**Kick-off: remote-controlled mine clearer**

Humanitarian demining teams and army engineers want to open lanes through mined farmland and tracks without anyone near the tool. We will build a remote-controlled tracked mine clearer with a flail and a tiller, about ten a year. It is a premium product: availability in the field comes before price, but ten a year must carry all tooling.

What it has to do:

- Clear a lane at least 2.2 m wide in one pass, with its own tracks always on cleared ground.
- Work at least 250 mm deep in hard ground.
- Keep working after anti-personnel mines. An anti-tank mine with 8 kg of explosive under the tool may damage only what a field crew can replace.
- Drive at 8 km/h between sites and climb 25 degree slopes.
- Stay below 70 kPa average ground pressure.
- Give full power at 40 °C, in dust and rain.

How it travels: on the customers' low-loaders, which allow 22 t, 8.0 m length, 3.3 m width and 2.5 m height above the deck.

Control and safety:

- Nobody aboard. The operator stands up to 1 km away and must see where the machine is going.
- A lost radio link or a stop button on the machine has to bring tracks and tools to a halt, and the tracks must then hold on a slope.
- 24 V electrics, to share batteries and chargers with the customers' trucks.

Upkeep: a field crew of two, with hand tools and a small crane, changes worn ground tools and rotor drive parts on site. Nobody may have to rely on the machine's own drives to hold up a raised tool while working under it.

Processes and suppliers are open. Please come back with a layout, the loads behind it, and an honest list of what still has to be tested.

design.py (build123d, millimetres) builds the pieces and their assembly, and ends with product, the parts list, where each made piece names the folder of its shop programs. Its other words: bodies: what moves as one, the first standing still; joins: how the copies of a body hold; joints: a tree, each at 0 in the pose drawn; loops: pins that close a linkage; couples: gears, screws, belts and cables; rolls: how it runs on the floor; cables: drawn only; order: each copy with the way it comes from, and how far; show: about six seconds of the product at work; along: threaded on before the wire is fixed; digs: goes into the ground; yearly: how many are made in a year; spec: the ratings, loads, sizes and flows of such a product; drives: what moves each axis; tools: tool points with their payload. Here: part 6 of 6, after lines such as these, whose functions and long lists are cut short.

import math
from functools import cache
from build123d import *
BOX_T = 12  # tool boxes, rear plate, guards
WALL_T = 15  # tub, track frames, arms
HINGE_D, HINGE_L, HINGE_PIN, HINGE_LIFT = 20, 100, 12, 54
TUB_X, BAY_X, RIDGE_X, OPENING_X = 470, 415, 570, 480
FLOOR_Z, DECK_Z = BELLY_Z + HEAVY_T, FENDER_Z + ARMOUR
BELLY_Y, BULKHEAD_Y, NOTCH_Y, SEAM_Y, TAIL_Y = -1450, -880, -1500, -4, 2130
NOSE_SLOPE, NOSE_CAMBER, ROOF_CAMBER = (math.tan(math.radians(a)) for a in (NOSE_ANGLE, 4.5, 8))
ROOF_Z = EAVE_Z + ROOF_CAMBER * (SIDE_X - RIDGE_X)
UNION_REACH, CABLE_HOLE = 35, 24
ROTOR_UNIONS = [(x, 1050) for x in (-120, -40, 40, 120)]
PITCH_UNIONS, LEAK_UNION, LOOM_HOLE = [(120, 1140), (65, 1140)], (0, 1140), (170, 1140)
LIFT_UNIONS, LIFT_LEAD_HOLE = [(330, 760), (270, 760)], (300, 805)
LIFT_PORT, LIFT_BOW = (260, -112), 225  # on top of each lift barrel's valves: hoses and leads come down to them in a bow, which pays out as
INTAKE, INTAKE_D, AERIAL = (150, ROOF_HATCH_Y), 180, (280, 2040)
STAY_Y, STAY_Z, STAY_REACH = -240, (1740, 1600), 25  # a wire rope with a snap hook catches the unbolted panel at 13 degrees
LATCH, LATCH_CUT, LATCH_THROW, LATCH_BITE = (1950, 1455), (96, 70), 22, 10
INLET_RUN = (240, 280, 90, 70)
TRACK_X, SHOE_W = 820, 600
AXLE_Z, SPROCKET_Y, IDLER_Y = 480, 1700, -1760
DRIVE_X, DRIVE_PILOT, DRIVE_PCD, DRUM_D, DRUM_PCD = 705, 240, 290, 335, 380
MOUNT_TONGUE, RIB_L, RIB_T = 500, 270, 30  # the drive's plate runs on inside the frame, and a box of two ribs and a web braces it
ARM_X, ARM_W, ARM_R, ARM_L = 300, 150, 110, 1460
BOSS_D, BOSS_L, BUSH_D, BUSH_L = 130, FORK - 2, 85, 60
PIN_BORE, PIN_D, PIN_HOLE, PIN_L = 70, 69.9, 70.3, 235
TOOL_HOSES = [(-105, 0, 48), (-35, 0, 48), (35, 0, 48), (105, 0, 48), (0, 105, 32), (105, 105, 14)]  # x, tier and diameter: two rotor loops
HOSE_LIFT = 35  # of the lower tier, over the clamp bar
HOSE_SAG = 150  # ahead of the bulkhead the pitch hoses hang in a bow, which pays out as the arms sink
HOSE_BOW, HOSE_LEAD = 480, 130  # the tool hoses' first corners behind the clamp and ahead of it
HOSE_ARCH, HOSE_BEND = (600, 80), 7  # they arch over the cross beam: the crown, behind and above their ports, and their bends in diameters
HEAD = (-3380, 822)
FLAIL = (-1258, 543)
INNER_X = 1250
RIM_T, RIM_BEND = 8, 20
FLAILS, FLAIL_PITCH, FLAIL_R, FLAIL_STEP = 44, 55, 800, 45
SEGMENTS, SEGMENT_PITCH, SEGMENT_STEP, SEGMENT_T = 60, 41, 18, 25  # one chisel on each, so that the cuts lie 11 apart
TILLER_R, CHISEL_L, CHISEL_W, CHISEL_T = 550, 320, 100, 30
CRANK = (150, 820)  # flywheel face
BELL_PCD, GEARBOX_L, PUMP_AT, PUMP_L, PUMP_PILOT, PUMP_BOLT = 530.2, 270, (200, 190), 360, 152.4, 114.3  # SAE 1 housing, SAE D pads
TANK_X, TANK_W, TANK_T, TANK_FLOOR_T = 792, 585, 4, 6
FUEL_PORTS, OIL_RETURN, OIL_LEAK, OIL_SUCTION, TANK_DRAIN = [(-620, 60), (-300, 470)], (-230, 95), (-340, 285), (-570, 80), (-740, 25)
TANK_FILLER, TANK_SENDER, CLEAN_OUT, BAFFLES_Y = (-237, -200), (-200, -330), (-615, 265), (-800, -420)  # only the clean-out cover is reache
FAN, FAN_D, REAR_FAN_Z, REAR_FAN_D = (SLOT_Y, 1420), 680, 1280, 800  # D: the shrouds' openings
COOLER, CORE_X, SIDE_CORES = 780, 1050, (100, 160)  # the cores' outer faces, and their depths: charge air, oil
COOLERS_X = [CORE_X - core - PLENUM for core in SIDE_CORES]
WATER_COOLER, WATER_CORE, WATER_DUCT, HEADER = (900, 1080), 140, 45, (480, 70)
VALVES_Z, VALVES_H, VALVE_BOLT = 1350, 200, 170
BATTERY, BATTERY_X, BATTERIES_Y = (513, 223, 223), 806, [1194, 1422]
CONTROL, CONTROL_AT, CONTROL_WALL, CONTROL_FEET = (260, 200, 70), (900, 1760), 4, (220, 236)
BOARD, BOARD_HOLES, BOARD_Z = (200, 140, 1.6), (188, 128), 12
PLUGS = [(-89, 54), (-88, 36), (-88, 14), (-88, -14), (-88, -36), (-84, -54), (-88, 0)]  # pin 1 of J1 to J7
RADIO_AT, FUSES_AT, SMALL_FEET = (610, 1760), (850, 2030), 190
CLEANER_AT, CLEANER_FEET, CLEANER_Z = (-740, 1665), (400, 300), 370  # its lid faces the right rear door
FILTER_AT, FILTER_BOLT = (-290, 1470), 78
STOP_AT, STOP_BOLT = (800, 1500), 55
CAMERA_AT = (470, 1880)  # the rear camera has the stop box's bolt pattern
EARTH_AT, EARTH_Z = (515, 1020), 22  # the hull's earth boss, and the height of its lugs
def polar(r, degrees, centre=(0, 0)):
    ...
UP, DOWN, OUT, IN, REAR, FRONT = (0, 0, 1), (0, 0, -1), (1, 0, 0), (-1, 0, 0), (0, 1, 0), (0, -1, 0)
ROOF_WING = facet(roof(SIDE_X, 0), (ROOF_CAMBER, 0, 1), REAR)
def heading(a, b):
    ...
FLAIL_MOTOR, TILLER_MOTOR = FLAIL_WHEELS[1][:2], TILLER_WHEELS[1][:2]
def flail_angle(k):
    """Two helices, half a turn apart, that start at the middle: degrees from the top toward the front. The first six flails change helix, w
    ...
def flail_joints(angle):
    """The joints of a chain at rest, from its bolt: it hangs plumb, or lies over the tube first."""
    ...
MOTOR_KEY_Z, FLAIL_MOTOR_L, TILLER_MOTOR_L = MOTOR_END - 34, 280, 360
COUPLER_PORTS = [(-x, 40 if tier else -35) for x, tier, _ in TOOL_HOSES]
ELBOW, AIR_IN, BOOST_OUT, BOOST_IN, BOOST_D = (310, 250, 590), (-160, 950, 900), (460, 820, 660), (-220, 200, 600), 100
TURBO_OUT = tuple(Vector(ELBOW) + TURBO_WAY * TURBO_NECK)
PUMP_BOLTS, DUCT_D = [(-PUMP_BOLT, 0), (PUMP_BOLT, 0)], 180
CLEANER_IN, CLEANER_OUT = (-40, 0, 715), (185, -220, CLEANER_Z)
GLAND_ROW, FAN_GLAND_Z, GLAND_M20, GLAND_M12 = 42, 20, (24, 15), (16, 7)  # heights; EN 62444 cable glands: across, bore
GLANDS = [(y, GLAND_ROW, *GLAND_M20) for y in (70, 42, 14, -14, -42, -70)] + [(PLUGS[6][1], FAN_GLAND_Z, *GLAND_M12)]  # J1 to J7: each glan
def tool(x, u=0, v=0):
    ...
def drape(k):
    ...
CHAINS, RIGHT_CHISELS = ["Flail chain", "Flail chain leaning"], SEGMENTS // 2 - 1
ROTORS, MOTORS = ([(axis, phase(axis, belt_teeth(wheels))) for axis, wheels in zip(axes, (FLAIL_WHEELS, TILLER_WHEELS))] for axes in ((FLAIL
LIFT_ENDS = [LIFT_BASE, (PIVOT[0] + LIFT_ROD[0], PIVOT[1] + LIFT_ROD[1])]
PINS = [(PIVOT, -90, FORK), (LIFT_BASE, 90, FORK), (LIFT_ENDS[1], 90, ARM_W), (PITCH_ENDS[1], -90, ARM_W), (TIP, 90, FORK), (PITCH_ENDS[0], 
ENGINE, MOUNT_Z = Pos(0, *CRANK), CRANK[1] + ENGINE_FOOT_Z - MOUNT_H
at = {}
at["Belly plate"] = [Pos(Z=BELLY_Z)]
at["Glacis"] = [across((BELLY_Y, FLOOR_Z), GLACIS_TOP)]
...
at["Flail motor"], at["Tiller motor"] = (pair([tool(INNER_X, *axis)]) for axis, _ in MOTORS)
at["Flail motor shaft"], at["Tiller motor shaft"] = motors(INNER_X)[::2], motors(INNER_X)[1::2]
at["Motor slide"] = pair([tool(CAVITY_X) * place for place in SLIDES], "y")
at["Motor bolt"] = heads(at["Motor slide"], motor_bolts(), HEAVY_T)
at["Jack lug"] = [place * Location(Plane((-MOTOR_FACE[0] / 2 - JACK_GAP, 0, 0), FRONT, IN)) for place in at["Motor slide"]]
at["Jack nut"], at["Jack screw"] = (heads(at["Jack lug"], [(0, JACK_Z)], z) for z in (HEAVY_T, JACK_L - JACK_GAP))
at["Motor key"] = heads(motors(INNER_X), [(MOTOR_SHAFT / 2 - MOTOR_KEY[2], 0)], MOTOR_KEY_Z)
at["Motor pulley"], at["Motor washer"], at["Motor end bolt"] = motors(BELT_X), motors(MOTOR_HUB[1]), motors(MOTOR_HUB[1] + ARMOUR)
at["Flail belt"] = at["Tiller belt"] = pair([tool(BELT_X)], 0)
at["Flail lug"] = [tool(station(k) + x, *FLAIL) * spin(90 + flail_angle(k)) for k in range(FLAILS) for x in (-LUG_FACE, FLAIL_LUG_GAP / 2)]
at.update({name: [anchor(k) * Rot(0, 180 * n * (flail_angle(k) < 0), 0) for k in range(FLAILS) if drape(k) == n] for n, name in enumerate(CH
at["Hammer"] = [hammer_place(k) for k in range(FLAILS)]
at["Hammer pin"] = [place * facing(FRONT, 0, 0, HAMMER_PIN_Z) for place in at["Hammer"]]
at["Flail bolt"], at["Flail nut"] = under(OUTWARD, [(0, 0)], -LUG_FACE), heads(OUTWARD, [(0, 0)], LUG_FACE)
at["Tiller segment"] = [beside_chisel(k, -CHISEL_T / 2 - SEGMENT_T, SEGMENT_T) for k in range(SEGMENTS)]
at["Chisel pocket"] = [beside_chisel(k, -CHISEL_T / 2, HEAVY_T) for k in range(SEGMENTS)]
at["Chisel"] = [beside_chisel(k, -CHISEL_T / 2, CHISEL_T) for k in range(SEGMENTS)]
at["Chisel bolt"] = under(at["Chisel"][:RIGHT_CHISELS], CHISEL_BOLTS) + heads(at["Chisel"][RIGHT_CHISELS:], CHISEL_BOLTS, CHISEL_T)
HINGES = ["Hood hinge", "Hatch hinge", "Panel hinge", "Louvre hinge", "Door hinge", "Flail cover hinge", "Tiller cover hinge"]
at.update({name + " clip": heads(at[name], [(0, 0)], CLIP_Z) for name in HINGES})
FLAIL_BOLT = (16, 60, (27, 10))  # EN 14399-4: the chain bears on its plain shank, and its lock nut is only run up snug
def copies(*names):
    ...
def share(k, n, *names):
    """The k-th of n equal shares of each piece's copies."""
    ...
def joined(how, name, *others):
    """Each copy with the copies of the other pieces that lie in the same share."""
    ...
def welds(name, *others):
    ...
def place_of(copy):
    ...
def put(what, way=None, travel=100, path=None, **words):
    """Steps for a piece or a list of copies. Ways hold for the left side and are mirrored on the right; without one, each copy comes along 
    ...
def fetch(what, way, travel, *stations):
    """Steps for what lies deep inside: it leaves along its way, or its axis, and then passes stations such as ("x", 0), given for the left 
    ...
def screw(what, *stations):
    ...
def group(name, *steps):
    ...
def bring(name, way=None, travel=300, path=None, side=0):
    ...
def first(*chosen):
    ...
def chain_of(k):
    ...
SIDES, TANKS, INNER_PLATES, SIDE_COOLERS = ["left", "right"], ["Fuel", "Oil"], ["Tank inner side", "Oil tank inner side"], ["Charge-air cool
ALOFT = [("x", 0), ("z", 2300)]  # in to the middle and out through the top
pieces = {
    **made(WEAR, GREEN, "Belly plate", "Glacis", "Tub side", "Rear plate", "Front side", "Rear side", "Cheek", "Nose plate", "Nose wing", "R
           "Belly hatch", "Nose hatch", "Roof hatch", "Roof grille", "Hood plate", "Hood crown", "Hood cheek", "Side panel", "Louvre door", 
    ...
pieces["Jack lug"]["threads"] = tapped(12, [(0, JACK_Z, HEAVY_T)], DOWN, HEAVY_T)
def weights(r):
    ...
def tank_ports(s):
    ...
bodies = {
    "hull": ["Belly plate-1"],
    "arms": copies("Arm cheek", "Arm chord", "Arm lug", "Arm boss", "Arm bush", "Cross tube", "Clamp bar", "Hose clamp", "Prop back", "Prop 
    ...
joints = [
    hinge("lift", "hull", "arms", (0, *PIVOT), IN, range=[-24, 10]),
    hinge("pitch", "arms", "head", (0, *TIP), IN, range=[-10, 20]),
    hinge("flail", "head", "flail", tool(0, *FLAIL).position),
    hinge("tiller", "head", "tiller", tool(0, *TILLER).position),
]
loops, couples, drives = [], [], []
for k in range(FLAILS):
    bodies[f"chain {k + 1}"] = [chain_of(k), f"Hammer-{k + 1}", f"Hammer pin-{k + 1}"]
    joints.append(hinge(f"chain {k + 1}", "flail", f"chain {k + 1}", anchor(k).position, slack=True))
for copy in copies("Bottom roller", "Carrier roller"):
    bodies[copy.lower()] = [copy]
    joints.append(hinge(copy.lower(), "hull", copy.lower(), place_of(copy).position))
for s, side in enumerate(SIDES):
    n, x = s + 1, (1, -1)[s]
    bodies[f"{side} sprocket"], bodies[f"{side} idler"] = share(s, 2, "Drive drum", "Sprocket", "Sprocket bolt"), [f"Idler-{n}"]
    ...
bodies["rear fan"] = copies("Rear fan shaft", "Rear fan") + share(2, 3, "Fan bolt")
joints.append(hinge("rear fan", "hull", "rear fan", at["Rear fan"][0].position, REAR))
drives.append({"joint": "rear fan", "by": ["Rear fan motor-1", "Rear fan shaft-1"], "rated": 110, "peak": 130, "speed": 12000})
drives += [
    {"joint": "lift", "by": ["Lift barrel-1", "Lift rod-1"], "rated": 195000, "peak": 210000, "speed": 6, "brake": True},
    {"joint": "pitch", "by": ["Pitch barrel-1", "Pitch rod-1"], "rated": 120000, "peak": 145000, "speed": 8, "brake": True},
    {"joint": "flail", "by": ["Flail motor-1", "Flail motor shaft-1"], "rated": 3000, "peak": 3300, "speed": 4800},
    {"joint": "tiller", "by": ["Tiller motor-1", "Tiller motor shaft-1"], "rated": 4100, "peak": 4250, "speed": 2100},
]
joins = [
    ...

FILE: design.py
    *welds("Tool side", "Gallery floor", "Gallery front", "Gallery rear", "Gallery top", "Cross beam", "Apron", "Upper rim", "Lower rim", "Tie sleeve", "Jack lug"), *welds("Gallery hatch", "Gallery handle"),
    *welds("Box side", "Upper rim", "Lower rim", "Guard spacer", "Ear spacer", "Flail cover hinge"), *welds("Tiller guard", "Tiller cover hinge", "Scraper"),
    *welds("Flail cover", "Flail cover strap", "Flail cover hinge socket"), *welds("Tiller cover", "Tiller cover strap", "Tiller cover hinge socket"),
    *welds("Skid web", "Skid sleeve", "Skid shoe"), *welds("Skid stay", "Skid shoe"), ["Skid stay-1", "Skid sleeve-2", "weld"], ["Skid stay-2", "Skid sleeve-5", "weld"],
    *[[f"Shield panel-{k}", rib, "weld"] for k, rib in ((1, "End rib-1"), (1, "Middle rib-1"), (2, "Middle rib-1"), (2, "Middle rib-2"), (3, "Middle rib-2"), (3, "End rib-2"))],
    *[[f"Rotor tube-{k % 2 + 1}", other, "weld"] for k in range(4) for other in share(k, 4, "End disc", "Balance weight")], *welds("Tiller segment", "Chisel pocket"),
    *[["Rotor tube-1", lug, "weld"] for lug in copies("Flail lug")], *[["Rotor tube-2", plate, "weld"] for plate in copies("Tiller segment")],
    *joined("press", "Hammer pin", "Hammer"), *[[chain_of(k), f"Hammer pin-{k + 1}", "linked"] for k in range(FLAILS)],
    *joined("press", "Bearing inner ring", "Stub shaft"), *joined("press", "Housing seal", "Bearing housing"), *joined("press", "Cap seal", "Bearing cap"),
    *[join for name in HINGES for join in joined("snap", name + " clip", name)],
]


def sponson(x):
    """Up off the fender, in to the middle and out through the open roof."""
    return [(0, 0, 60), (-abs(x), 0, 0), (0, 0, 1100)]

def hull_steps():
    return group(
        "hull", first("Belly plate-1"), put("Glacis", FRONT), put("Tub side", OUT), put("Tub frame", UP, 700), put("Rear tub frame", UP, 700), put("Bulkhead", UP, 700), put("Back beam", UP, 200), put("Large union", travel=60), put("Small union", travel=60),
        put("Strut bracket", REAR), put("Pivot bracket", UP, 950), put("Engine bed", UP, 450), put("Rear plate", REAR), put("Rear slat", FRONT), put("Tow lug", REAR),
        put("Front fender", UP, 650), put("Tank cleat", UP), put("Left fender", UP, 1000), put("Right fender", UP, 1000), put("Mudguard", OUT, 620), put("Battery tray", UP), put("Battery stop", UP), put("Earth boss"),
        put("Bay wall", UP, 650), put("Front side", OUT), put("Stay eye", IN), put("Rear side", OUT),
        put("Cheek", FRONT), put("Nose plate", UP), put("Nose wing", UP), put("Roof plate", UP), put("Left roof wing", UP, 170), put("Right roof wing", UP, 170), put("Lamp cheek", UP), put("Lamp roof", UP),
        put("Handrail", UP), put("Hood hinge", UP), put("Hatch hinge", UP), put("Panel hinge", OUT), put("Louvre hinge", OUT), put("Door hinge", OUT))


def frame_steps(s):
    def own(*names):
        return share(s, 2, *names)
    name = f"{SIDES[s]} undercarriage"
    guards = [step for k in range(4 * s, 4 * s + 4) for step in group(f"guard {k + 1}", first(f"Roller guard-{k + 1}"), put(share(k, 8, "Guard foot"), UP), put(share(k, 8, "Guard gusset"), DOWN, 200))]
    idler = group(f"{SIDES[s]} idler", first(*own("Idler yoke", "Idler")), put(own("Track tensioner"), REAR), screw(own("Yoke bolt")))
    return guards + idler + group(
        name, first(*own("Frame top")), put(own("Frame outer side"), DOWN), put(own("Frame inner side"), DOWN), put(own("Spring wall"), DOWN, 300), put(own("Idler rail"), DOWN, 150), put(own("Frame flange"), DOWN),
        put(own("Frame end"), REAR), put(own("Drive mount"), REAR, MOUNT_TONGUE + 20), put(own("Mount rib"), IN, 150), put(own("Mount web"), IN, 150), put(own("Frame pad"), IN), put(own("Carrier bracket"), UP), put(own("Frame boss")), put(own("Frame step")),
        put(own("Front guard"), DOWN), put(own("Front gusset"), DOWN, 200), bring(f"{SIDES[s]} idler", FRONT, 1450), screw(own("Spring bolt"), ("x", TRACK_X), ("z", 100)),
        *[put([axle, roller], DOWN, 200) for axle, roller in zip(own("Roller axle"), own("Bottom roller"))], screw(own("Roller bolt")),
        *[bring(f"guard {k + 1}", DOWN, 200) for k in range(4 * s, 4 * s + 4)], screw(own("Guard bolt")),
        *[put([axle, roller], UP, 200) for axle, roller in zip(own("Carrier axle"), own("Carrier roller"))], screw(own("Carrier bolt")),
        put(own("Drive motor", "Drive drum"), OUT, 700), screw(own("Drive bolt")), put(own("Sprocket"), OUT, 300), screw(own("Sprocket bolt")), put(own("Frame hatch")), screw(own("Frame hatch bolt"))
    ) + bring(name, OUT, 750, side=s) + screw(own("Frame bolt")[:4], ("x", 0), ("z", 700), ("y", -2400)) + screw(own("Frame bolt")[4:], *ALOFT) + [
        *fetch(own("Drive gasket"), None, 100, *ALOFT), *fetch(own("Drive ring"), None, 100, *ALOFT), *screw(own("Ring bolt"), *ALOFT),
        {"put": own("Track"), "in_place": "wound"}]  # the open track is wrapped round its wheels and closed by its master pin


def tank_steps(s):
    def own(*names):
        return share(s, 2, *names)
    name = f"{TANKS[s].lower()} tank"
    aside = group(name, first(*own("Tank floor")), put(own("Tank baffle"), UP), put(f"{TANKS[s]} tank shell", UP, 450), put(own("Tank outer side"), OUT), put(INNER_PLATES[s], IN), put(tank_ports(s)),
                  put(own("Clean-out cover")), put(own("Filler cap")), put(own("Tank sender"), travel=500))
    return aside + bring(name, path=[(0, 50, 0), (0, 0, 5), (0, 750, 0), (-TANK_X, 0, 0), (0, 0, 1100)], side=s) + screw(own("Tank bolt"), *ALOFT)


def pack_steps(k, name, cooler, fan_name, *more):
    """A cooler with its fan, put together aside."""
    def own(*names):
        return share(k, 2, *names) if k < 2 else copies(*names)
    shroud_name, ring, motor, shaft, guard = (f"{fan_name} {part}" for part in ("shroud", "ring", "motor", "shaft", "guard"))
    out, back = (OUT, IN) if k < 2 else (REAR, FRONT)
    return group(name, first(*own(shroud_name)), put(own(ring)), put(own(motor, shaft), back), screw(own(motor + " bolt")), put(own(motor + " nut"), travel=25), put(own(fan_name), travel=110),
                 screw(share(k, 3, "Fan bolt")), put(cooler, out, 150), put(own(guard), back, 160), screw(share(k, 3, "Shroud bolt")), *more)


def cooling_steps(s):
    name = f"{SIDES[s]} cooling pack"
    return [*pack_steps(s, name, SIDE_COOLERS[s], "Fan", put(share(s, 2, "Duct seal"))), *bring(name, path=[(-10, 0, 0), (0, 0, 3), (10 - COOLERS_X[s], 0, 0), (0, 0, 1100)], side=s), *screw(share(s, 2, "Cooler bolt"), *ALOFT)]


def inside_steps():
    return [
        *fetch(copies("Cable grommet")[:2], None, 200, *ALOFT), *fetch(copies("Cable grommet")[2:], None, 400, *ALOFT), *put("Bilge valve"),
        *put("Lamp", (0, -1, -NOSE_SLOPE), 200), *screw("Lamp bolt", ("z", 1500), *ALOFT), *tank_steps(0), *tank_steps(1), *cooling_steps(0), *cooling_steps(1),
        *put("Valve block", path=[(0, 120, 0), (0, 0, 800)]), *screw("Valve bolt", ("y", -600), *ALOFT), *fetch("Accumulator", None, 25, ("y", -500), *ALOFT),
        *put("Return filter", path=[(0, 200, 0), (0, 0, 900)]), *screw("Filter bolt", ("y", -600), *ALOFT),
        *put("Battery", path=sponson(BATTERY_X)), *put("Battery clamp", path=sponson(BATTERY_X)), *screw("Clamp bolt", *ALOFT), *fetch("Box mount", None, 50, *ALOFT),
        *group("control box", first("Control box-1"), put("Controller board", UP), put("Board screw", travel=70), put("Control lid", UP), put("Lid screw", travel=20)), *bring("control box", path=[(0, 0, 300), (-CONTROL_AT[0], 0, 0), (0, 0, 800)]),
        *put("Radio receiver", path=sponson(RADIO_AT[0])), *put("Fuse box", path=[(0, 0, 300), (-FUSES_AT[0], -300, 0), (0, 0, 800)]), *put(copies("Stop box", "Stop button", "Rear camera")), *screw(copies("Foot bolt")[:8], ("z", 1300), ("y", 1800), *ALOFT), *screw(copies("Foot bolt")[8:]),
        *pack_steps(2, "rear cooling pack", "Water cooler", "Rear fan"), *bring("rear cooling pack", path=[(0, -260, 0), (0, 0, 1300)]), *screw("Water cooler bolt"),
        *put("Air cleaner", path=[(0, 0, 20), (0, -350, 0), (CLEANER_AT[0], 0, 0), (0, 0, 1100)]), *screw("Cleaner bolt", ("x", 850), ("y", 1100), *ALOFT), *put("Engine mount", travel=25),
        *group("power pack", first("Engine-1"), put("Splitter gearbox", FRONT), screw("Bell bolt", ("x", 600)), put("Piston pump"), screw("Pump bolt"), put("Gear pump"), screw("Gear pump bolt")),
        *bring("power pack", path=[(0, 0, 5), (0, -15, 0), (0, 0, 1650)]), *screw("Engine bolt")]


def pin_steps(n):
    return [step for k in (n, n + len(PINS)) for step in put([f"Pin-{k + 1}"], IN, PIN_L) + fetch([f"Keeper-{k + 1}"], (0, *polar(1, PINS[n][1])), 20, *ALOFT) + screw(share(k, 2 * len(PINS), "Keeper bolt"), *ALOFT)]


def arm_steps():
    halves = [step for s, side in enumerate(SIDES) for step in group(
        f"{side} arm", first(f"Arm cheek-{2 * s + 2}"), put(share(s, 2, "Arm chord"), OUT), put([f"Arm cheek-{2 * s + 1}"], OUT), put(share(s, 2, "Arm boss"), OUT, 170),
        put([f"Arm lug-{2 * s + 1}"], OUT), put([f"Arm lug-{2 * s + 2}"], IN))]
    props = [step for k, way in enumerate((FRONT, REAR)) for step in group(f"prop {k + 1}", first(f"Prop back-{k + 1}"), put(share(k, 2, "Prop cheek"), way))]
    return [
        *halves, *props, *group("arms", first("Cross tube-1"), bring("left arm", OUT), bring("right arm", OUT, side=1), put(["Clamp bar-1"], UP, 400), put("Hose clamp", UP),
                                put("Arm bush", travel=BUSH_L + 5), bring("prop 1", FRONT), bring("prop 2", path=[(0, 30, 0), (0, 30, -300)]), screw("Prop bolt")),
        *[step for s in (0, 1) for step in put(share(s, 2, "Lift barrel", "Lift rod"), (0, *polar(1, heading(*LIFT_ENDS))), 1400)], *pin_steps(1),
        *bring("arms", path=[(0, 0, 30), (0, -1500, 150)]), *pin_steps(0), *pin_steps(2)]


def flail_steps(k):
    angle = flail_angle(k)
    way = (0, -math.copysign(0.57, angle), 0.82) if drape(k) else (0, -math.copysign(1, angle), 0) if abs(angle) < 135 else DOWN
    return bring(f"flail {k + 1}", way, 450) + put([f"Flail bolt-{k + 1}"], travel=FLAIL_BOLT[1] + 2) + put([f"Flail nut-{k + 1}"], travel=26)


def rotor_steps():
    def radially(*chosen):
        return [step for copy in chosen for step in put([copy], path=[[round(100 * v, 2) + 0 for v in (0, *tuple(Plane(place_of(copy)).x_dir)[1:])]])]
    ends_first = sorted(range(FLAILS), key=lambda k: -abs(k - (FLAILS / 2 - 2.5)))
    middle_first = sorted(range(SEGMENTS), key=lambda k: abs(k - RIGHT_CHISELS + 0.5))
    outward = [{"from": list(OUT if k >= RIGHT_CHISELS else IN), "travel": CHISEL_T} for k in range(SEGMENTS)]
    return [
        *[step for k in range(FLAILS) for step in group(f"flail {k + 1}", first(f"Hammer-{k + 1}"), put([chain_of(k)], UP, 50), put([f"Hammer pin-{k + 1}"], travel=45))],
        *group("flail rotor", first("Rotor tube-1"),
               *[put([lug for k in range(FLAILS) if flail_angle(k) == angle for lug in share(k, FLAILS, "Flail lug")], (0, *polar(1, 90 + angle))) for angle in sorted({flail_angle(k) for k in range(FLAILS)})],
               put(["End disc-1", "End disc-3"], travel=100), radially(*weights(0)), *map(flail_steps, ends_first)),
        *group("tiller rotor", first("Rotor tube-2"), *[radially(f"Tiller segment-{k + 1}") + [{"put": [f"Chisel pocket-{k + 1}"], **outward[k]}] for k in middle_first],
               put(["End disc-2", "End disc-4"], travel=100), radially(*weights(1)),
               *[[{"put": [f"Chisel-{k + 1}"], **outward[k]}] + screw(share(k, SEGMENTS, "Chisel bolt")) for k in middle_first])]


def drive_steps(k):
    s, r = divmod(k, 2)
    rotor, n, jack = ("Flail", "Tiller")[r], k + 1, f"Jack screw-{k + 1}"
    rings = share(r, 2, "Locating ring") if s == 0 else []
    cartridge = group(f"cartridge {n}", first(f"Bearing housing-{n}"), put([f"Grease nipple-{n}"], travel=8), put([f"Housing seal-{n}"], OUT), put(rings[:1], OUT),
                      put([f"Bearing inner ring-{n}", f"Bearing outer ring-{n}"], OUT))  # packed with grease
    cap = group(f"cap {n}", first(f"Bearing cap-{n}"), put([f"Cap seal-{n}"], IN, 30))
    stub = group(f"stub {n}", first(f"Stub shaft-{n}"), put([f"Stub shim-{n}"], IN, 30))
    fitting = [
        *bring(f"stub {n}", OUT, 330, side=s), *put(share(k, 4, "Stub screw"), travel=330), *bring(f"cartridge {n}", OUT, side=s), *put(rings[1:], OUT, 200), *put([f"Seal sleeve-{n}"], travel=200), *bring(f"cap {n}", OUT, side=s), *screw(share(k, 4, "Housing bolt")),
        *put([f"Rotor key-{n}"], (0, *polar(1, ROTORS[r][1])), 15), *put([f"{rotor} pulley-{s + 1}"], travel=200), *put([f"Rotor washer-{n}"]), *screw(share(k, 4, "Rotor end bolt")),
        *put([f"{rotor} motor-{s + 1}", f"{rotor} motor shaft-{s + 1}"], path=[(-205, 0, 0), (0, 20 * (1 - r), 0), (0, 0, 300)]), *put([f"Motor slide-{n}"], path=[(132, 0, 0), (0, 0, -25), (120, 0, 0)]),
        *put(share(k, 4, "Motor bolt"), travel=250), *fetch([f"Jack nut-{n}"], None, 15, ("x", 1550)), *screw([jack], ("x", 1350), ("y", place_of(jack).position.Y), ("x", 1550)),
        *put([f"Motor key-{n}"], (0, *polar(1, MOTORS[r][1])), 15), *put([f"Motor pulley-{n}"], travel=120), *put([f"Motor washer-{n}"]), *screw([f"Motor end bolt-{n}"]),
        {"put": [f"{rotor} belt-{s + 1}"], "in_place": "wound"}]  # with the motor slid back, the slack belt is fed in through the open side, over the motor's pulley and then onto the rotor's
    return stub + cartridge + cap, fitting


def clip_steps(hinges, s=0, sides=1):
    return put(share(s, sides, hinges + " clip"), travel=6)

def lid_steps(name, hinges, s, *fittings, swung=0):
    """A lid that is welded up aside, slid onto its hinge pins, swung shut by so many degrees, and kept there by their circlips."""
    label, slide = f"{SIDES[s]} {name.lower()}", Plane(at[hinges][0]).z_dir
    aside = group(label, first(f"{name}-{s + 1}"), *fittings, put(share(s, 2, hinges + " socket"), OUT))
    step, = bring(label, path=[tuple(slide * (HINGE_LIFT + 2)), (150, 0, 0)], side=s)
    if swung:
        step["turn"] = {"at": list(place_of(share(s, 2, hinges)[0]).position), "axis": list(slide * (1 - 2 * s)), "angle": swung}
    return aside, [step] + clip_steps(hinges, s, 2)


def head_steps():
    aside, fitting = zip(*map(drive_steps, range(4)))
    covers = [lid_steps(name, name + " hinge", s, put(share(s, 2, name + " strap"))) for name in ("Flail cover", "Tiller cover") for s in (0, 1)]
    guards = [step for s, side in enumerate(SIDES) for step in group(f"{side} tiller guard", first(f"Tiller guard-{s + 1}"), put(share(s, 2, "Tiller cover hinge"), OUT), put(share(s, 2, "Scraper"), OUT))]
    hatches = [step for s, side in enumerate(SIDES) for step in group(f"{side} gallery hatch", first(f"Gallery hatch-{s + 1}"), put(share(s, 2, "Gallery handle")))]
    skids = [step for s, side in enumerate(SIDES) for step in group(
        f"{side} skid", first(f"Skid web-{s + 1}"), put(share(s, 2, "Skid sleeve"), OUT), put([f"Skid stay-{s + 1}"], OUT), put([f"Skid shoe-{s + 1}"], (0, -1, -0.2), 200))]
    shield = group("shield", first("Shield panel-2"), put("Middle rib", (0, 1, 1)), put(["Shield panel-1", "Shield panel-3"], (0, -1, -1)), put("End rib", (0, 1, 1)))
    return [
        *rotor_steps(), *[step for some in aside for step in some], *[step for some, _ in covers for step in some], *guards, *hatches, *skids, *shield,
        *group("head", first("Gallery floor-1"), put("Cross beam", REAR), put("Gallery front", UP), put("Gallery rear", UP), put("Apron", DOWN), put("Head lug", (0, 1, 1)), put("Tool side", OUT), put("Gallery top", UP),
               put("Rib lug", UP), put("Upper rim", OUT), put("Lower rim", OUT, 170), put("Tie sleeve"), put("Jack lug", OUT), put("Box side", OUT), put("Guard spacer", OUT), put("Ear spacer"), put("Flail cover hinge", OUT),
               bring("tiller rotor", DOWN, 1000), bring("flail rotor", FRONT, 800), *fitting, bring("left tiller guard", OUT), bring("right tiller guard", OUT, side=1), put("Guard screw", travel=27),
               *[steps for _, steps in covers], screw("Cover bolt"),
               bring("left skid", (0, -1, -0.2), 500), bring("right skid", (0, -1, -0.2), 500), put("Skid shim", path=[(0, 25, -125), (100, 0, 0)]), put("Skid washer"), screw("Skid bolt"), put("Ear collar"), screw("Ear bolt"),
               put("Coupling block"), screw("Coupling bolt"), bring("shield", UP), put("Rib washer"), screw("Rib bolt"), bring("left gallery hatch", UP), bring("right gallery hatch", UP), screw("Gallery bolt")),
        *bring("head", FRONT, 600), *pin_steps(4), *[step for s in (0, 1) for step in put(share(s, 2, "Pitch barrel", "Pitch rod"), UP, 600)], *pin_steps(5), *pin_steps(3)]


def grille_steps(k):
    frame, mesh, slats = copies("Roof grille", "Wing grille")[k], copies("Roof screen", "Wing screen")[k], share(k, len(GRILLES), "Grille slat")
    edgewise = [{"put": slats, "from": [round(-v, 4) + 0 for v in Plane(place_of(slats[0])).x_dir], "travel": 100}]
    return group(f"grille {k + 1}", first(frame), put(share(k, len(GRILLES), "Grille cheek"), DOWN), edgewise, put(copies("Hatch handle")[k:k + 1]), put([mesh]))


def closing_steps():
    lids = [some for s in (0, 1) for some in (lid_steps("Side panel", "Panel hinge", s, put(share(s, 2, "Panel eye"), IN)), lid_steps("Louvre door", "Louvre hinge", s, put(share(s, 2, "Louvre slat"), IN), swung=90))]
    tilts = [{"at": list((latch * Pos(LATCH_CUT[0] / 2 + 17, 0)).position), "axis": [0, 0, z], "angle": 60} for latch, z in zip(at["Latch"], (1, -1))]
    doors = [step for s in (0, 1) for step in sum(lid_steps("Rear door", "Door hinge", s), [])
        + put(share(s, 2, "Latch", "Latch pawl"), path=[(0, -25, 0), (100, 0, 0)], turn=tilts[s]) + screw(share(s, 2, "Latch bolt"))]
    return [
        *group("exhaust", first("Silencer-1"), put("Tail pipe", REAR), put("Inlet pipe", FRONT)), *bring("exhaust", path=[tuple(ROOF_WING.z_dir * 28), tuple(Plane(at["Inlet pipe"][0]).x_dir * -450)]),
        *put("Pipe flashing", FRONT, 200), *put("Heat shield", tuple(ROOF_WING.z_dir), 150), *screw("Silencer bolt"),
        *put("Belly gasket", DOWN), *put("Belly hatch", DOWN), *screw("Belly bolt"), *put("Drain plug", travel=16), *put("Aerial"),
        *group("hood", first("Hood plate-1"), put("Hood crown", UP), put("Hood cheek", DOWN), put("Hood lip", DOWN), put("Hood post", DOWN), put("Hood lug", DOWN), put("Hood handle"), put("Hood hinge socket", FRONT)),
        *bring("hood", path=[(HINGE_LIFT + 2, 0, 0), (0, 0, 200)]), *clip_steps("Hood hinge"), *screw("Hood bolt"), *put("Hood flashing"), *screw("Flashing bolt"),
        *[step for s in (0, 1) for step in put(share(s, 2, "Strut rod", "Strut tube"), path=[(-40, 0, 0), (0, 700, 150), (0, 600, 620)])], *fetch("Strut screw", None, 35, ("y", 100), ("z", 1800), ("y", 400), ("z", 2300)),
        *[step for k in range(len(GRILLES)) for step in grille_steps(k)], *bring("grille 1", path=[(0, 0, 20), (0, 60, 0), (0, 0, 200)]), *bring("grille 2", UP), *bring("grille 3", UP),
        *[step for k in (4, 5) for step in bring(f"grille {k}", tuple(ROOF_WING.z_dir), side=1)], *screw("Grille bolt"),
        *group("roof hatch", first("Roof hatch-1"), put("Intake cap"), screw("Intake bolt")), *bring("roof hatch", UP),
        *group("nose hatch", first("Nose hatch-1"), put("Hatch hinge socket", FRONT)), *bring("nose hatch", path=[(HINGE_LIFT + 2, 0, 0), (0, 0, 200)]), *clip_steps("Hatch hinge"),
        *screw("Hatch bolt"), *put("Flush handle"), *screw("Handle bolt"),
        *[step for aside, fitting in lids for step in aside + fitting], *screw("Door bolt"), *put("Panel buffer"), *doors]


order = hull_steps() + [{"put": ["@hull"]}] + frame_steps(0) + frame_steps(1) + inside_steps() + arm_steps() + head_steps() + closing_steps()


def spot(place, x=0, y=0, z=0):
    return tuple((place * Pos(x, y, z)).position)


def flip(s, *corners):
    """Corners of the left side, mirrored if s is 1."""
    return [c if isinstance(c, str) else ((1 - 2 * s) * c[0], *c[1:]) for c in corners]


def laid(d, finish, *corners, bend=3.2):
    """Straight runs with corners of so many diameters' radius, on the hull until another body is named."""
    body, points = "hull", []
    for corner in corners:
        if isinstance(corner, str):
            body = corner
        else:
            points.append((body, Vector(corner)))
    ways = [(b - a).normalized() for (_, a), (_, b) in zip(points, points[1:])]
    through = [(*points[0], ways[0])]
    for (body, point), before, after in zip(points[1:], ways, ways[1:]):
        reach = max(bend * d * math.tan(math.radians(before.get_angle(after)) / 2), d / 2)
        through += [(body, point - before * reach, before), (body, point + after * reach, after)]
    through.append((*points[-1], ways[-1]))
    return {"d": d, "finish": finish, "through": [[body, [round(v, 1) for v in point], [round(v, 4) for v in way]] for body, point, way in through]}


HOSE, LOOM, RED, PIPE = "black rubber", "dark grey plastic", "red plastic", "zinc steel"
PUMP_END, PUMP_LOW, PUMP_HIGH = CRANK[0] - GEARBOX_L - PUMP_L, CRANK[1] - PUMP_AT[1], CRANK[1] + PUMP_AT[1]
VALVE_FACE, PORT_X = BULKHEAD_Y + WALL_T + 130, TANK_X - TANK_W / 2 - 18
FUEL_LOW, FUEL_HIGH, RETURN_PORT, LEAK_PORT, SUCTION_PORT = ((y, DECK_Z + TANK_FLOOR_T + z) for y, z in (*FUEL_PORTS, OIL_RETURN, OIL_LEAK, OIL_SUCTION))
UNION_REAR, UNION_FRONT, FILTER_FACE, SUCTION_Z = BULKHEAD_Y + WALL_T + UNION_REACH, BULKHEAD_Y - UNION_REACH, BULKHEAD_Y + WALL_T + 160, 792
COOLER_FRONT, COOLER_REAR, GLAND_Z = FAN[0] - COOLER / 2, FAN[0] + COOLER / 2, spot(at["Control box"][0], z=GLAND_ROW)[2]
POST_X, POST_Z, POSTS_Y = BATTERY_X - BATTERY[0] / 2 + 45, DECK_Z + TANK_T + BATTERY[2] + 20, [y + s * 65 for y in BATTERIES_Y for s in (-1, 1)]
COUPLER, LOOM_X, LOOM_Z, SENSOR_Z = at["Coupling block"][0], TUB_X - 20, 1100, 1075
EARTH_LUG = (*EARTH_AT, DECK_Z + EARTH_Z)
FAN_LOOM_X, FAN_COIL_X = LOOM_X + 11, 55


def by_clamp(n, ahead):
    """A place on the axis of a tool hose's hole in the clamp."""
    x, tier, _ = TOOL_HOSES[n]
    return spot(at["Hose clamp"][0], x, HOSE_LIFT + tier, ahead)


def over_the_arms(n, x0, z0):
    """From the bulkhead, in a bow under the pivot's axis, through the clamp between the arms and in an arch to the coupling block."""
    x, y, z = end = spot(COUPLER, *COUPLER_PORTS[n], 70)
    return [(x0, UNION_FRONT, z0), (x0, -1000, z0), "arms", by_clamp(n, -HOSE_BOW), by_clamp(n, HOSE_LEAD), "head", (x, y + HOSE_ARCH[0], z + HOSE_ARCH[1]), (x, y + 85, z), end]


def from_gland(n, rise=0):
    """From plug J(n + 1) on the board out through its gland, and up."""
    x, y, z = spot(at["Control box"][0], -CONTROL[0] / 2, *GLANDS[n][:2])
    plug = spot(at["Controller board"][0], *PLUGS[n], BOARD[2] + 9)
    return [plug, (x + 14, y, z)] + [(x - 70, y, z + up) for up in (0, rise)[:1 + bool(rise)]]

def side_lines(s):
    lift, pitch, side = at["Lift barrel"][0], at["Pitch barrel"][0], SIDES[s]
    fan_x, leak_z = COOLERS_X[s] - 70, LEAK_PORT[1]
    (near, level_z), (far, _), (lead_x, lead_z) = *ROTOR_UNIONS[2:], LIFT_LEAD_HOLE
    lines = [  # rotor pump to the bulkhead, and track pump to the final drive
        (48, HOSE, (200, PUMP_END, PUMP_HIGH + 75), (200, PUMP_END - 70, PUMP_HIGH + 75), (far, -770, level_z), (far, UNION_REAR, level_z)),
        (48, HOSE, (200, PUMP_END, PUMP_HIGH - 75), (200, PUMP_END - 76, PUMP_HIGH - 75), (near, -712, level_z), (near, UNION_REAR, level_z)),
        (36, HOSE, (170, -300, PUMP_LOW - 115), (170, -300, 390), (220, 650, 390), (220, 900, 465), (220, SPROCKET_Y, AXLE_Z - 45), (DRIVE_X - 285, SPROCKET_Y, AXLE_Z - 45)),
        (36, HOSE, (230, -300, PUMP_LOW - 115), (230, -300, 390), (265, 650, 390), (265, 900, 490), (265, SPROCKET_Y, AXLE_Z + 45), (DRIVE_X - 285, SPROCKET_Y, AXLE_Z + 45)),
        (50, HOSE, (200, SUCTION_PORT[0], SUCTION_Z), (200, SUCTION_PORT[0], PUMP_LOW + 70)),  # from the suction pipe to the gear pump, and to the two charge pumps
        *[(32, HOSE, (135, SUCTION_PORT[0], SUCTION_Z), (135, PUMP_END, z)) for z in (PUMP_LOW + 95, PUMP_HIGH - 95)],
        # Leak oil: final drive, track pump, rotor pump and side fan each have a hose of their own to the leak pipe
        (20, HOSE, (DRIVE_X - 270, 1640, AXLE_Z - 10), (312, 1640, AXLE_Z - 10), (312, 1200, 510), (312, 900, 510), (312, 650, 385), (312, -400, 385), (312, -400, 1190), (290, *LEAK_PORT)),
        (32, HOSE, (145, -420, PUMP_LOW + 115), (72, -420, 840), (72, -420, 1170), (72, *LEAK_PORT)), (32, HOSE, (200, -420, PUMP_HIGH + 115), (200, *LEAK_PORT)),
        (12, HOSE, (fan_x - 30, FAN[0], FAN[1] - 55), (fan_x - 30, FAN[0], leak_z), (325, FAN[0], leak_z), (325, *LEAK_PORT)),
        (12, HOSE, (268, -200, PUMP_LOW - 115), (268, -200, 440), (345, -100, 420), (345, 650, 385), (345, 900, 530), (345, 1200, 530), (345, 1655, AXLE_Z - 50), (DRIVE_X - 270, 1655, AXLE_Z - 50)),  # brake release
        (6, LOOM, (LOOM_X * (1 - 2 * s), -260, SENSOR_Z), (LOOM_X * (1 - 2 * s), -260, 1780), spot(at["Lamp"][0], 0, 0, -60), spot(at["Lamp"][0])),
        (6, LOOM, (LOOM_X * (1 - 2 * s), -330, LOOM_Z), (440 * (1 - 2 * s), -350, 860), (0, -370, 860), (0, -650, 880), (lead_x - 4, -695, lead_z), (lead_x - 4, -960, lead_z),
         f"{side} lift barrel", spot(lift, 220, -110 - LIFT_BOW), spot(lift, 320, -255), spot(lift, 320, -110)),  # float coil
        (20, HOSE, (20, VALVE_FACE, 1420), (32, -400, 1420), (32, -400, 385), (32, 60, 385), (240, 330, 560), (240, 1590, 570), (30, 1720, 610), (30, 1720, REAR_FAN_Z - 65))]  # rear fan
    for k in (0, 1):  # gear pump to the valve block, and on to the cylinders and the side fan
        z, x, (lift_x, lift_z), (pitch_x, pitch_z) = 22 - 44 * k, 60 - 30 * k, LIFT_UNIONS[k], PITCH_UNIONS[k]
        lines += [
            (25, HOSE, (255, -650 + 95 * k, 660 - 60 * k), (385 + 40 * k, -658, 660 - 60 * k), (385 + 40 * k, -652, 1345 + 35 * k), (x + 10, -652, 1345 + 35 * k), (x + 10, VALVE_FACE, 1345 + 35 * k)),
            (20, HOSE, (130, VALVE_FACE, 1305 - 30 * k), (130, -668, 1305 - 30 * k), (lift_x, -668, 1305 - 30 * k), (lift_x, -668, lift_z), (lift_x, UNION_REAR, lift_z)),
            (20, HOSE, (lift_x, UNION_FRONT, lift_z), (lift_x, -965, lift_z), f"{side} lift barrel", spot(lift, LIFT_PORT[0], LIFT_PORT[1] - LIFT_BOW, z), spot(lift, *LIFT_PORT, z)),
            (20, HOSE, (90 - 45 * k, VALVE_FACE, 1275), (90 - 45 * k, -668, 1275), (pitch_x, -668, pitch_z), (pitch_x, UNION_REAR, pitch_z)),
            (20, HOSE, (pitch_x, UNION_FRONT, pitch_z), (pitch_x, -1000, pitch_z), "arms", (x, -1400, 1150 - HOSE_SAG), (x, -1850, 1290 + 40 * k), (ARM_X - z, -2080, 1530 + 30 * k),
             f"{side} pitch barrel", spot(pitch, 370, -86, z), spot(pitch, 290, -86, z)),
            (16, HOSE, (fan_x, FAN[0] - z, FAN[1] - 55), (fan_x, FAN[0] - z, 1230 - 30 * k), (440, FAN[0] - z, 1230 - 30 * k), (440, -520 + 35 * k, 1230 - 30 * k), (x + 25, -545 + 35 * k, 1420), (x + 25, VALVE_FACE, 1420))]
    for (u, v), length, ports in ((TILLER_MOTOR, TILLER_MOTOR_L, (116, 83)), (FLAIL_MOTOR, FLAIL_MOTOR_L, (50, 17))):  # coupling block to the motors
        y, z, back = HEAD[0] + u, HEAD[1] + v, spot(COUPLER, z=-60)[1]
        lines += [(32, HOSE, "head", (x, back, z), (x, y + shift, z), (INNER_X - length - 15, y + shift, z)) for x, shift in zip(ports, (35, -35))]
        lines += [(d, finish, "head", (ports[0], back, z + rise), (ports[0], y, z + rise), (INNER_X - length, y, z + rise)) for d, finish, rise in ((6, LOOM, 45), (16, HOSE, -45))]  # sensor and leak oil
    return [laid(d, finish, *flip(s, *corners)) for d, finish, *corners in lines]


# Supply: two 12 V 180 Ah batteries in series and the engine's 24 V 100 A alternator, through the isolator and fuse box.
#   Battery minus goes to the starter with 95 mm2. Straps join it, the engine block and the fuse box's negative bar to the hull's earth boss.
#   24 V 500 A starter and 100 A alternator: 95 and 35 mm2 from the fuse box. 24 V 10 A engine controller: its own fuse and return there.
#   24 V 30 A controller board, J1, two 23 A contacts for each pole; it draws 15 A at most, behind its own 25 A fuse and load-dump suppressors.
#   On it, each behind a fuse of its own: radio 0.5 A, stop circuit 0.1 A, sensors 0.3 A, the engine's run line 0.1 A, and two 5 V 0.5 A regulators
#   for processor and sensors, which bear 72 V. The coil rail, 24 V 12 A at most (fourteen coils), lies behind the 16 A stop relays K1 and K2 in series.
#   Stop button (two NC contacts, J3) and the radio's two stop relays (J2) lie in the two relays' coil circuits. When either drops, the pumps go to
#   neutral, the load-holding valves and the spring brakes of the tracks close, and the engine's run line (J4) falls.
# Every coil and lamp has a high-side FET and a resettable fuse of its own, so a wire that touches the hull turns its coil off. Each coil's output is read back, and the relays drop on one that sticks.
# Hydraulics loom, J5, 1 A a coil: track, flail and tiller pumps, two proportional coils each, pins 1 to 8; lift and pitch valves, 9 to 12; left and right brake release, on the track pumps, 16 and 17.
#   Float: valve block 13, lift cylinders 14 and 15. It takes two processor pins, in series both on the board and in the oil, and the orifices let the head sink at 6 degrees a second.
# Fan loom, J7, 6 x 0.5 mm2, 1 A a coil, to the valve block: speed of side fans and rear fan, and their two reversing valves, which blow the cores and screens clean every quarter of an hour.
# Sensor loom, J6: lamps, 2 x 20 W; rear camera, 3 W, on the left lamp's wire; speed sensors of tracks and rotor motors, stroke sensors, filter switch, fuel level, oil level and temperature, coolant level.
# Engine controller: CAN and run line on J4. Radio receiver: 24 V and CAN on J2.
# Each loom is drawn as one cable with branches that are spliced into it, and hoses are drawn without their end fittings; the wide lines and ducts turn in elbows
cables = side_lines(0) + side_lines(1) + [
    # Rotor loops, from the bulkhead to the tool: compact spiral hose DN31 for 420 bar, which bends to a radius of 210
    *[laid(48, HOSE, *over_the_arms(n, *union), bend=HOSE_BEND) for n, union in enumerate(ROTOR_UNIONS)],
    # Oil: suction pipe; the valve block's return, through filter and cooler to the tank
    laid(100, PIPE, (-PORT_X, *SUCTION_PORT), (-330, *SUCTION_PORT), (-330, SUCTION_PORT[0], SUCTION_Z), (250, SUCTION_PORT[0], SUCTION_Z), bend=1.5),
    laid(60, PIPE, (-150, -780, 1415), (FILTER_AT[0] + 55, -780, 1445)),
    laid(60, PIPE, (FILTER_AT[0], FILTER_FACE, 1505), (-330, -500, 1505), (-330, 45, 1505), (-950, 45, 1505), (-950, COOLER_FRONT, 1505), bend=1.5),
    laid(60, PIPE, (-950, COOLER_FRONT, RETURN_PORT[1]), (-950, 45, RETURN_PORT[1]), (-385, 45, RETURN_PORT[1]), (-385, *RETURN_PORT), (-PORT_X, *RETURN_PORT), bend=1.5),
    # The leak pipe goes straight into its own port of the tank: 330 l/min put less than 0.3 bar on the cases. Into it, from the tool and the rear fan
    laid(70, PIPE, (345, *LEAK_PORT), (-PORT_X, *LEAK_PORT)),
    laid(32, HOSE, *over_the_arms(4, *LEAK_UNION), bend=HOSE_BEND), laid(32, HOSE, (LEAK_UNION[0], UNION_REAR, LEAK_UNION[1]), (LEAK_UNION[0], -500, LEAK_UNION[1]), (LEAK_UNION[0], *LEAK_PORT)),
    laid(12, HOSE, (-52.5, 1700, LEAK_PORT[1]), (-325, 1700, LEAK_PORT[1]), (-325, FAN[0] - 40, LEAK_PORT[1])),
    # Engine: fuel and its return, water, intake air, charge air to its cooler and back, exhaust
    laid(16, HOSE, (PORT_X, *FUEL_LOW), (400, *FUEL_LOW), (400, -520, 1175), (400, 200, 1175), (-400, 200, 1175), (-400, 1130, 1175), (-340, 1130, 1175)),
    laid(12, HOSE, (PORT_X, *FUEL_HIGH), (380, *FUEL_HIGH), (100, 100, 1450), spot(ENGINE, 100, 140, 630)),
    laid(50, HOSE, spot(ENGINE, 260, 1425, 570), (620, 1575, 1390), (620, 2030, 1740), (WATER_COOLER[0] / 2, 2030, 1740)),
    laid(50, HOSE, spot(ENGINE, 260, 1425, 470), (540, 1575, 1290), (670, 2030, 1230), (WATER_COOLER[0] / 2, 2030, 1230)),

    laid(DUCT_D, HOSE, (*INTAKE, ROOF_Z - 20), (*INTAKE, DECK_Z + CLEANER_IN[2]), (-380, CLEANER_AT[1], DECK_Z + CLEANER_IN[2]), spot(at["Air cleaner"][0], *CLEANER_IN), bend=1.25),
    laid(DUCT_D, HOSE, spot(at["Air cleaner"][0], *CLEANER_OUT), (CLEANER_AT[0] + CLEANER_OUT[0], CRANK[0] + AIR_IN[1], DECK_Z + CLEANER_Z), (-300, *spot(ENGINE, *AIR_IN)[1:]), spot(ENGINE, *AIR_IN), bend=1.5),
    laid(BOOST_D, PIPE, spot(ENGINE, *BOOST_OUT), spot(ENGINE, 560, *BOOST_OUT[1:]), (950, 1170, 1600), (950, COOLER_REAR, 1600), bend=1.5),
    laid(BOOST_D, PIPE, (950, COOLER_FRONT, 1680), (950, -15, 1680), (BOOST_IN[0], -15, 1680), spot(ENGINE, BOOST_IN[0], 65, BOOST_IN[2]), spot(ENGINE, *BOOST_IN), bend=1.5),
    laid(130, "stainless steel", spot(ENGINE, *TURBO_OUT), spot(at["Inlet pipe"][0], INLET_RUN[1] + INLET_RUN[3], 0, sum(INLET_RUN[:2]))),
    # Batteries, starter and alternator
    laid(14, RED, *[(POST_X, POSTS_Y[n], POST_Z + z) for n, z in ((1, 0), (1, 50), (2, 50), (2, 0))]),
    laid(16, HOSE, (POST_X, POSTS_Y[0], POST_Z), (POST_X, POSTS_Y[0], 1320), (370, POSTS_Y[0], 1320), (370, POSTS_Y[0], 880), (300, 900, 880), spot(ENGINE, 300, 590, 60)),
    laid(16, RED, (POST_X, POSTS_Y[3], POST_Z), (POST_X, POSTS_Y[3], 1330), (890, 2060, 1330), (890, 2060, DECK_Z + 90)),
    laid(16, RED, (FUSES_AT[0] - 75, 2075, 1060), (500, 2075, 1060), (500, 1750, 1060), (400, 1600, 1030), (395, 650, 880), spot(ENGINE, 342.5, 500, 60)),
    laid(11, RED, spot(ENGINE, 320, 1360, 260), (320, 1660, 1080), (525, 1840, 1085), (525, 1985, 1085), (FUSES_AT[0] - 75, 1985, 1085)),
    # Earth straps: battery, engine, fuse box
    laid(14, HOSE, (POST_X, POSTS_Y[0] - 9, POST_Z - 10), (POST_X, EARTH_AT[1], POST_Z - 10), (POST_X, *EARTH_LUG[1:]), (EARTH_AT[0] + 12, *EARTH_LUG[1:])),
    laid(14, HOSE, spot(ENGINE, 230, 800, 130), (400, 950, 1030), (440, *EARTH_LUG[1:]), (EARTH_AT[0] - 12, *EARTH_LUG[1:])),
    laid(9, HOSE, (FUSES_AT[0] - 75, 1965, EARTH_LUG[2]), (EARTH_AT[0], 1965, EARTH_LUG[2]), (EARTH_AT[0], EARTH_AT[1] + 12, EARTH_LUG[2])),
    # Wire ropes of the side panels
    *[laid(5, "stainless steel", *[spot(place, STAY_REACH, 0, z) for place, z in ((eye, RIM_T / 2), (eye, 40), (lower, 40), (lower, RIM_T / 2))]) for eye, lower in zip(at["Stay eye"], at["Panel eye"])],
    # Controller: supply, radio, aerial, stop button, engine
    laid(10, LOOM, *from_gland(0), (700, 1915, GLAND_Z), (800, 1915, GLAND_Z), (800, FUSES_AT[1] - 70, GLAND_Z)),
    laid(10, LOOM, *from_gland(1)[:2], (RADIO_AT[0] + 55, *from_gland(1)[1][1:])),
    laid(5, HOSE, (*RADIO_AT, DECK_Z + 90), (*RADIO_AT, 1140), (680, 1820, 1180), (680, 1820, 1900), (*AERIAL, 1940), (*AERIAL, ROOF_Z - 2)),
    laid(8, LOOM, *from_gland(2, 330), (STOP_AT[0], 2000, STOP_AT[1]), (STOP_AT[0], TAIL_Y + BOX_T, STOP_AT[1])),
    laid(10, LOOM, *from_gland(3, 130), (350, 1685, 1130), (-370, 1685, 1110), (-370, 900, 1110), spot(ENGINE, -275, 750, 290)),
    laid(8, LOOM, (FUSES_AT[0] - 75, 2030, 1085), (735, 2030, 1085), (735, 1900, 1202), (735, 1746, 1202), from_gland(3, 130)[-1]),  # the engine controller's supply joins its loom
    # Hydraulics loom, and its branches to the four pumps
    laid(14, LOOM, *from_gland(4, 130), (LOOM_X, 1718, 1202), (LOOM_X, 1560, LOOM_Z), (LOOM_X + 15, -380, LOOM_Z), (LOOM_X + 15, -380, 1580), (0, -600, 1580), (0, -790, 1580), (0, -790, VALVES_Z + 170)),
    laid(6, LOOM, (LOOM_X, -200, LOOM_Z), (400, -300, PUMP_HIGH + 132), (250, -300, PUMP_HIGH + 132)),
    laid(6, LOOM, (LOOM_X, -150, LOOM_Z), (380, -200, 1200), (-40, -300, 1200), (-90, -300, PUMP_HIGH + 132), (-150, -300, PUMP_HIGH + 132)),
    laid(6, LOOM, (LOOM_X, -100, LOOM_Z), (440, -300, PUMP_LOW + 132), (250, -300, PUMP_LOW + 132)),
    laid(6, LOOM, (LOOM_X, -50, LOOM_Z), (440, -200, 830), (0, -200, 830), (-60, -300, PUMP_LOW + 132), (-150, -300, PUMP_LOW + 132)),
    # Fan loom, through a gland of its own and beside the hydraulics loom to the valve block
    laid(6, LOOM, *from_gland(6, 166), (FAN_LOOM_X, 1718, 1216), (FAN_LOOM_X, 1560, LOOM_Z + 8), (FAN_LOOM_X + 15, -392, LOOM_Z), (FAN_LOOM_X + 15, -392, 1580),
         (FAN_COIL_X, -600, 1580), (FAN_COIL_X, -790, 1580), (FAN_COIL_X, -790, VALVES_Z + 170)),
    # Sensor loom to the tool, and its branches to final drives, stroke sensors, filter, tanks and header tank
    laid(14, LOOM, *from_gland(5, 100), (LOOM_X, 1690, 1172), (LOOM_X, 1600, SENSOR_Z), (LOOM_X, -400, SENSOR_Z), (350, -470, 1160), (LOOM_HOLE[0], -560, 1200), (LOOM_HOLE[0], -740, LOOM_HOLE[1]), *over_the_arms(5, *LOOM_HOLE)[1:]),
    laid(6, LOOM, (LOOM_X, 1540, SENSOR_Z), (400, 1645, 900), (400, 1645, AXLE_Z + 30), (DRIVE_X - 270, 1645, AXLE_Z + 30)),
    laid(6, LOOM, (LOOM_X, 1560, SENSOR_Z), (400, 1745, 900), (-390, 1755, 700), (-390, 1755, AXLE_Z), (270 - DRIVE_X, 1755, AXLE_Z)),
    laid(6, LOOM, (LOOM_X, -360, SENSOR_Z), (350, -600, 900), (LIFT_LEAD_HOLE[0] + 4, -695, LIFT_LEAD_HOLE[1]), (LIFT_LEAD_HOLE[0] + 4, -1060, LIFT_LEAD_HOLE[1]), "left lift barrel", *[spot(at["Lift barrel"][0], x, -100) for x in (110, 190)]),
    laid(6, LOOM, "arms", by_clamp(5, -100), (130, -1900, 1500), (ARM_X, -2080, 1620), "left pitch barrel", *[spot(at["Pitch barrel"][0], x, -102) for x in (350, 290)]),
    laid(6, LOOM, (LOOM_HOLE[0], -560, 1200), (160, -590, 1510), (-180, -600, 1510), (-190, -780, 1510), (FILTER_AT[0] + 55, -780, 1510)),
    *[laid(6, LOOM, (LOOM_X + 15, TANK_SENDER[1], SENSOR_Z), (LOOM_X + 15, TANK_SENDER[1], 1610), spot(sender, z=64), spot(sender, z=30)) for sender in at["Tank sender"]],
    laid(6, LOOM, (LOOM_X, 1690, 1172), (470, 1800, 1200), (470, 1830, 1860), (HEADER[0] / 2, 1830, 1860)),
    laid(6, LOOM, (470, 1820, 1640), (470, 1960, CAMERA_AT[1]), (CAMERA_AT[0], TAIL_Y + BOX_T, CAMERA_AT[1])),  # rear camera
]


def flung(k):
    """Degrees from a chain's rest to where speed throws it."""
    angle = flail_angle(k)
    return round((90 + angle - heading((0, 0), flail_joints(angle)[-1]) + 180) % 360 - 180, 1)


show = [
    {"move": {"lift": 6, "pitch": 8}, "seconds": 0.8},
    {"move": {"flail": 360, "tiller": 180, **{f"chain {k + 1}": flung(k) for k in range(FLAILS)}}, "seconds": 1.2},
    {"move": {"flail": 1080, "tiller": 540, "lift": -13, "pitch": -2}, "seconds": 1.5, "steady": True},
    {"move": {"flail": 2520, "tiller": 1260, "left track": 270}, "seconds": 3, "steady": True},
]

product = {
    "name": "Remote-controlled tracked mine clearer with flail and tiller",
    "yearly": 10,
    "pieces": pieces, "bodies": bodies, "joins": joins, "joints": joints, "loops": loops, "couples": couples, "drives": drives, "order": order, "cables": cables, "show": show,
    "tools": [{"on": "Rotor tube-1", "at": list(tool(0, *FLAIL).position), "payload_kg": 250}],
    "rolls": {"along": list(FRONT), "wheels": [[f"{side} track", f"Sprocket-{s + 1}"] for s, side in enumerate(SIDES)], "driven_by": "left track"},
    "digs": copies("Hammer", "Chisel", *CHAINS, "Skid shoe", "Tiller segment", "Chisel pocket"),
    "spec": {"grams": 19000000, "size": [2975, 7232, None], "volts": 24},
}
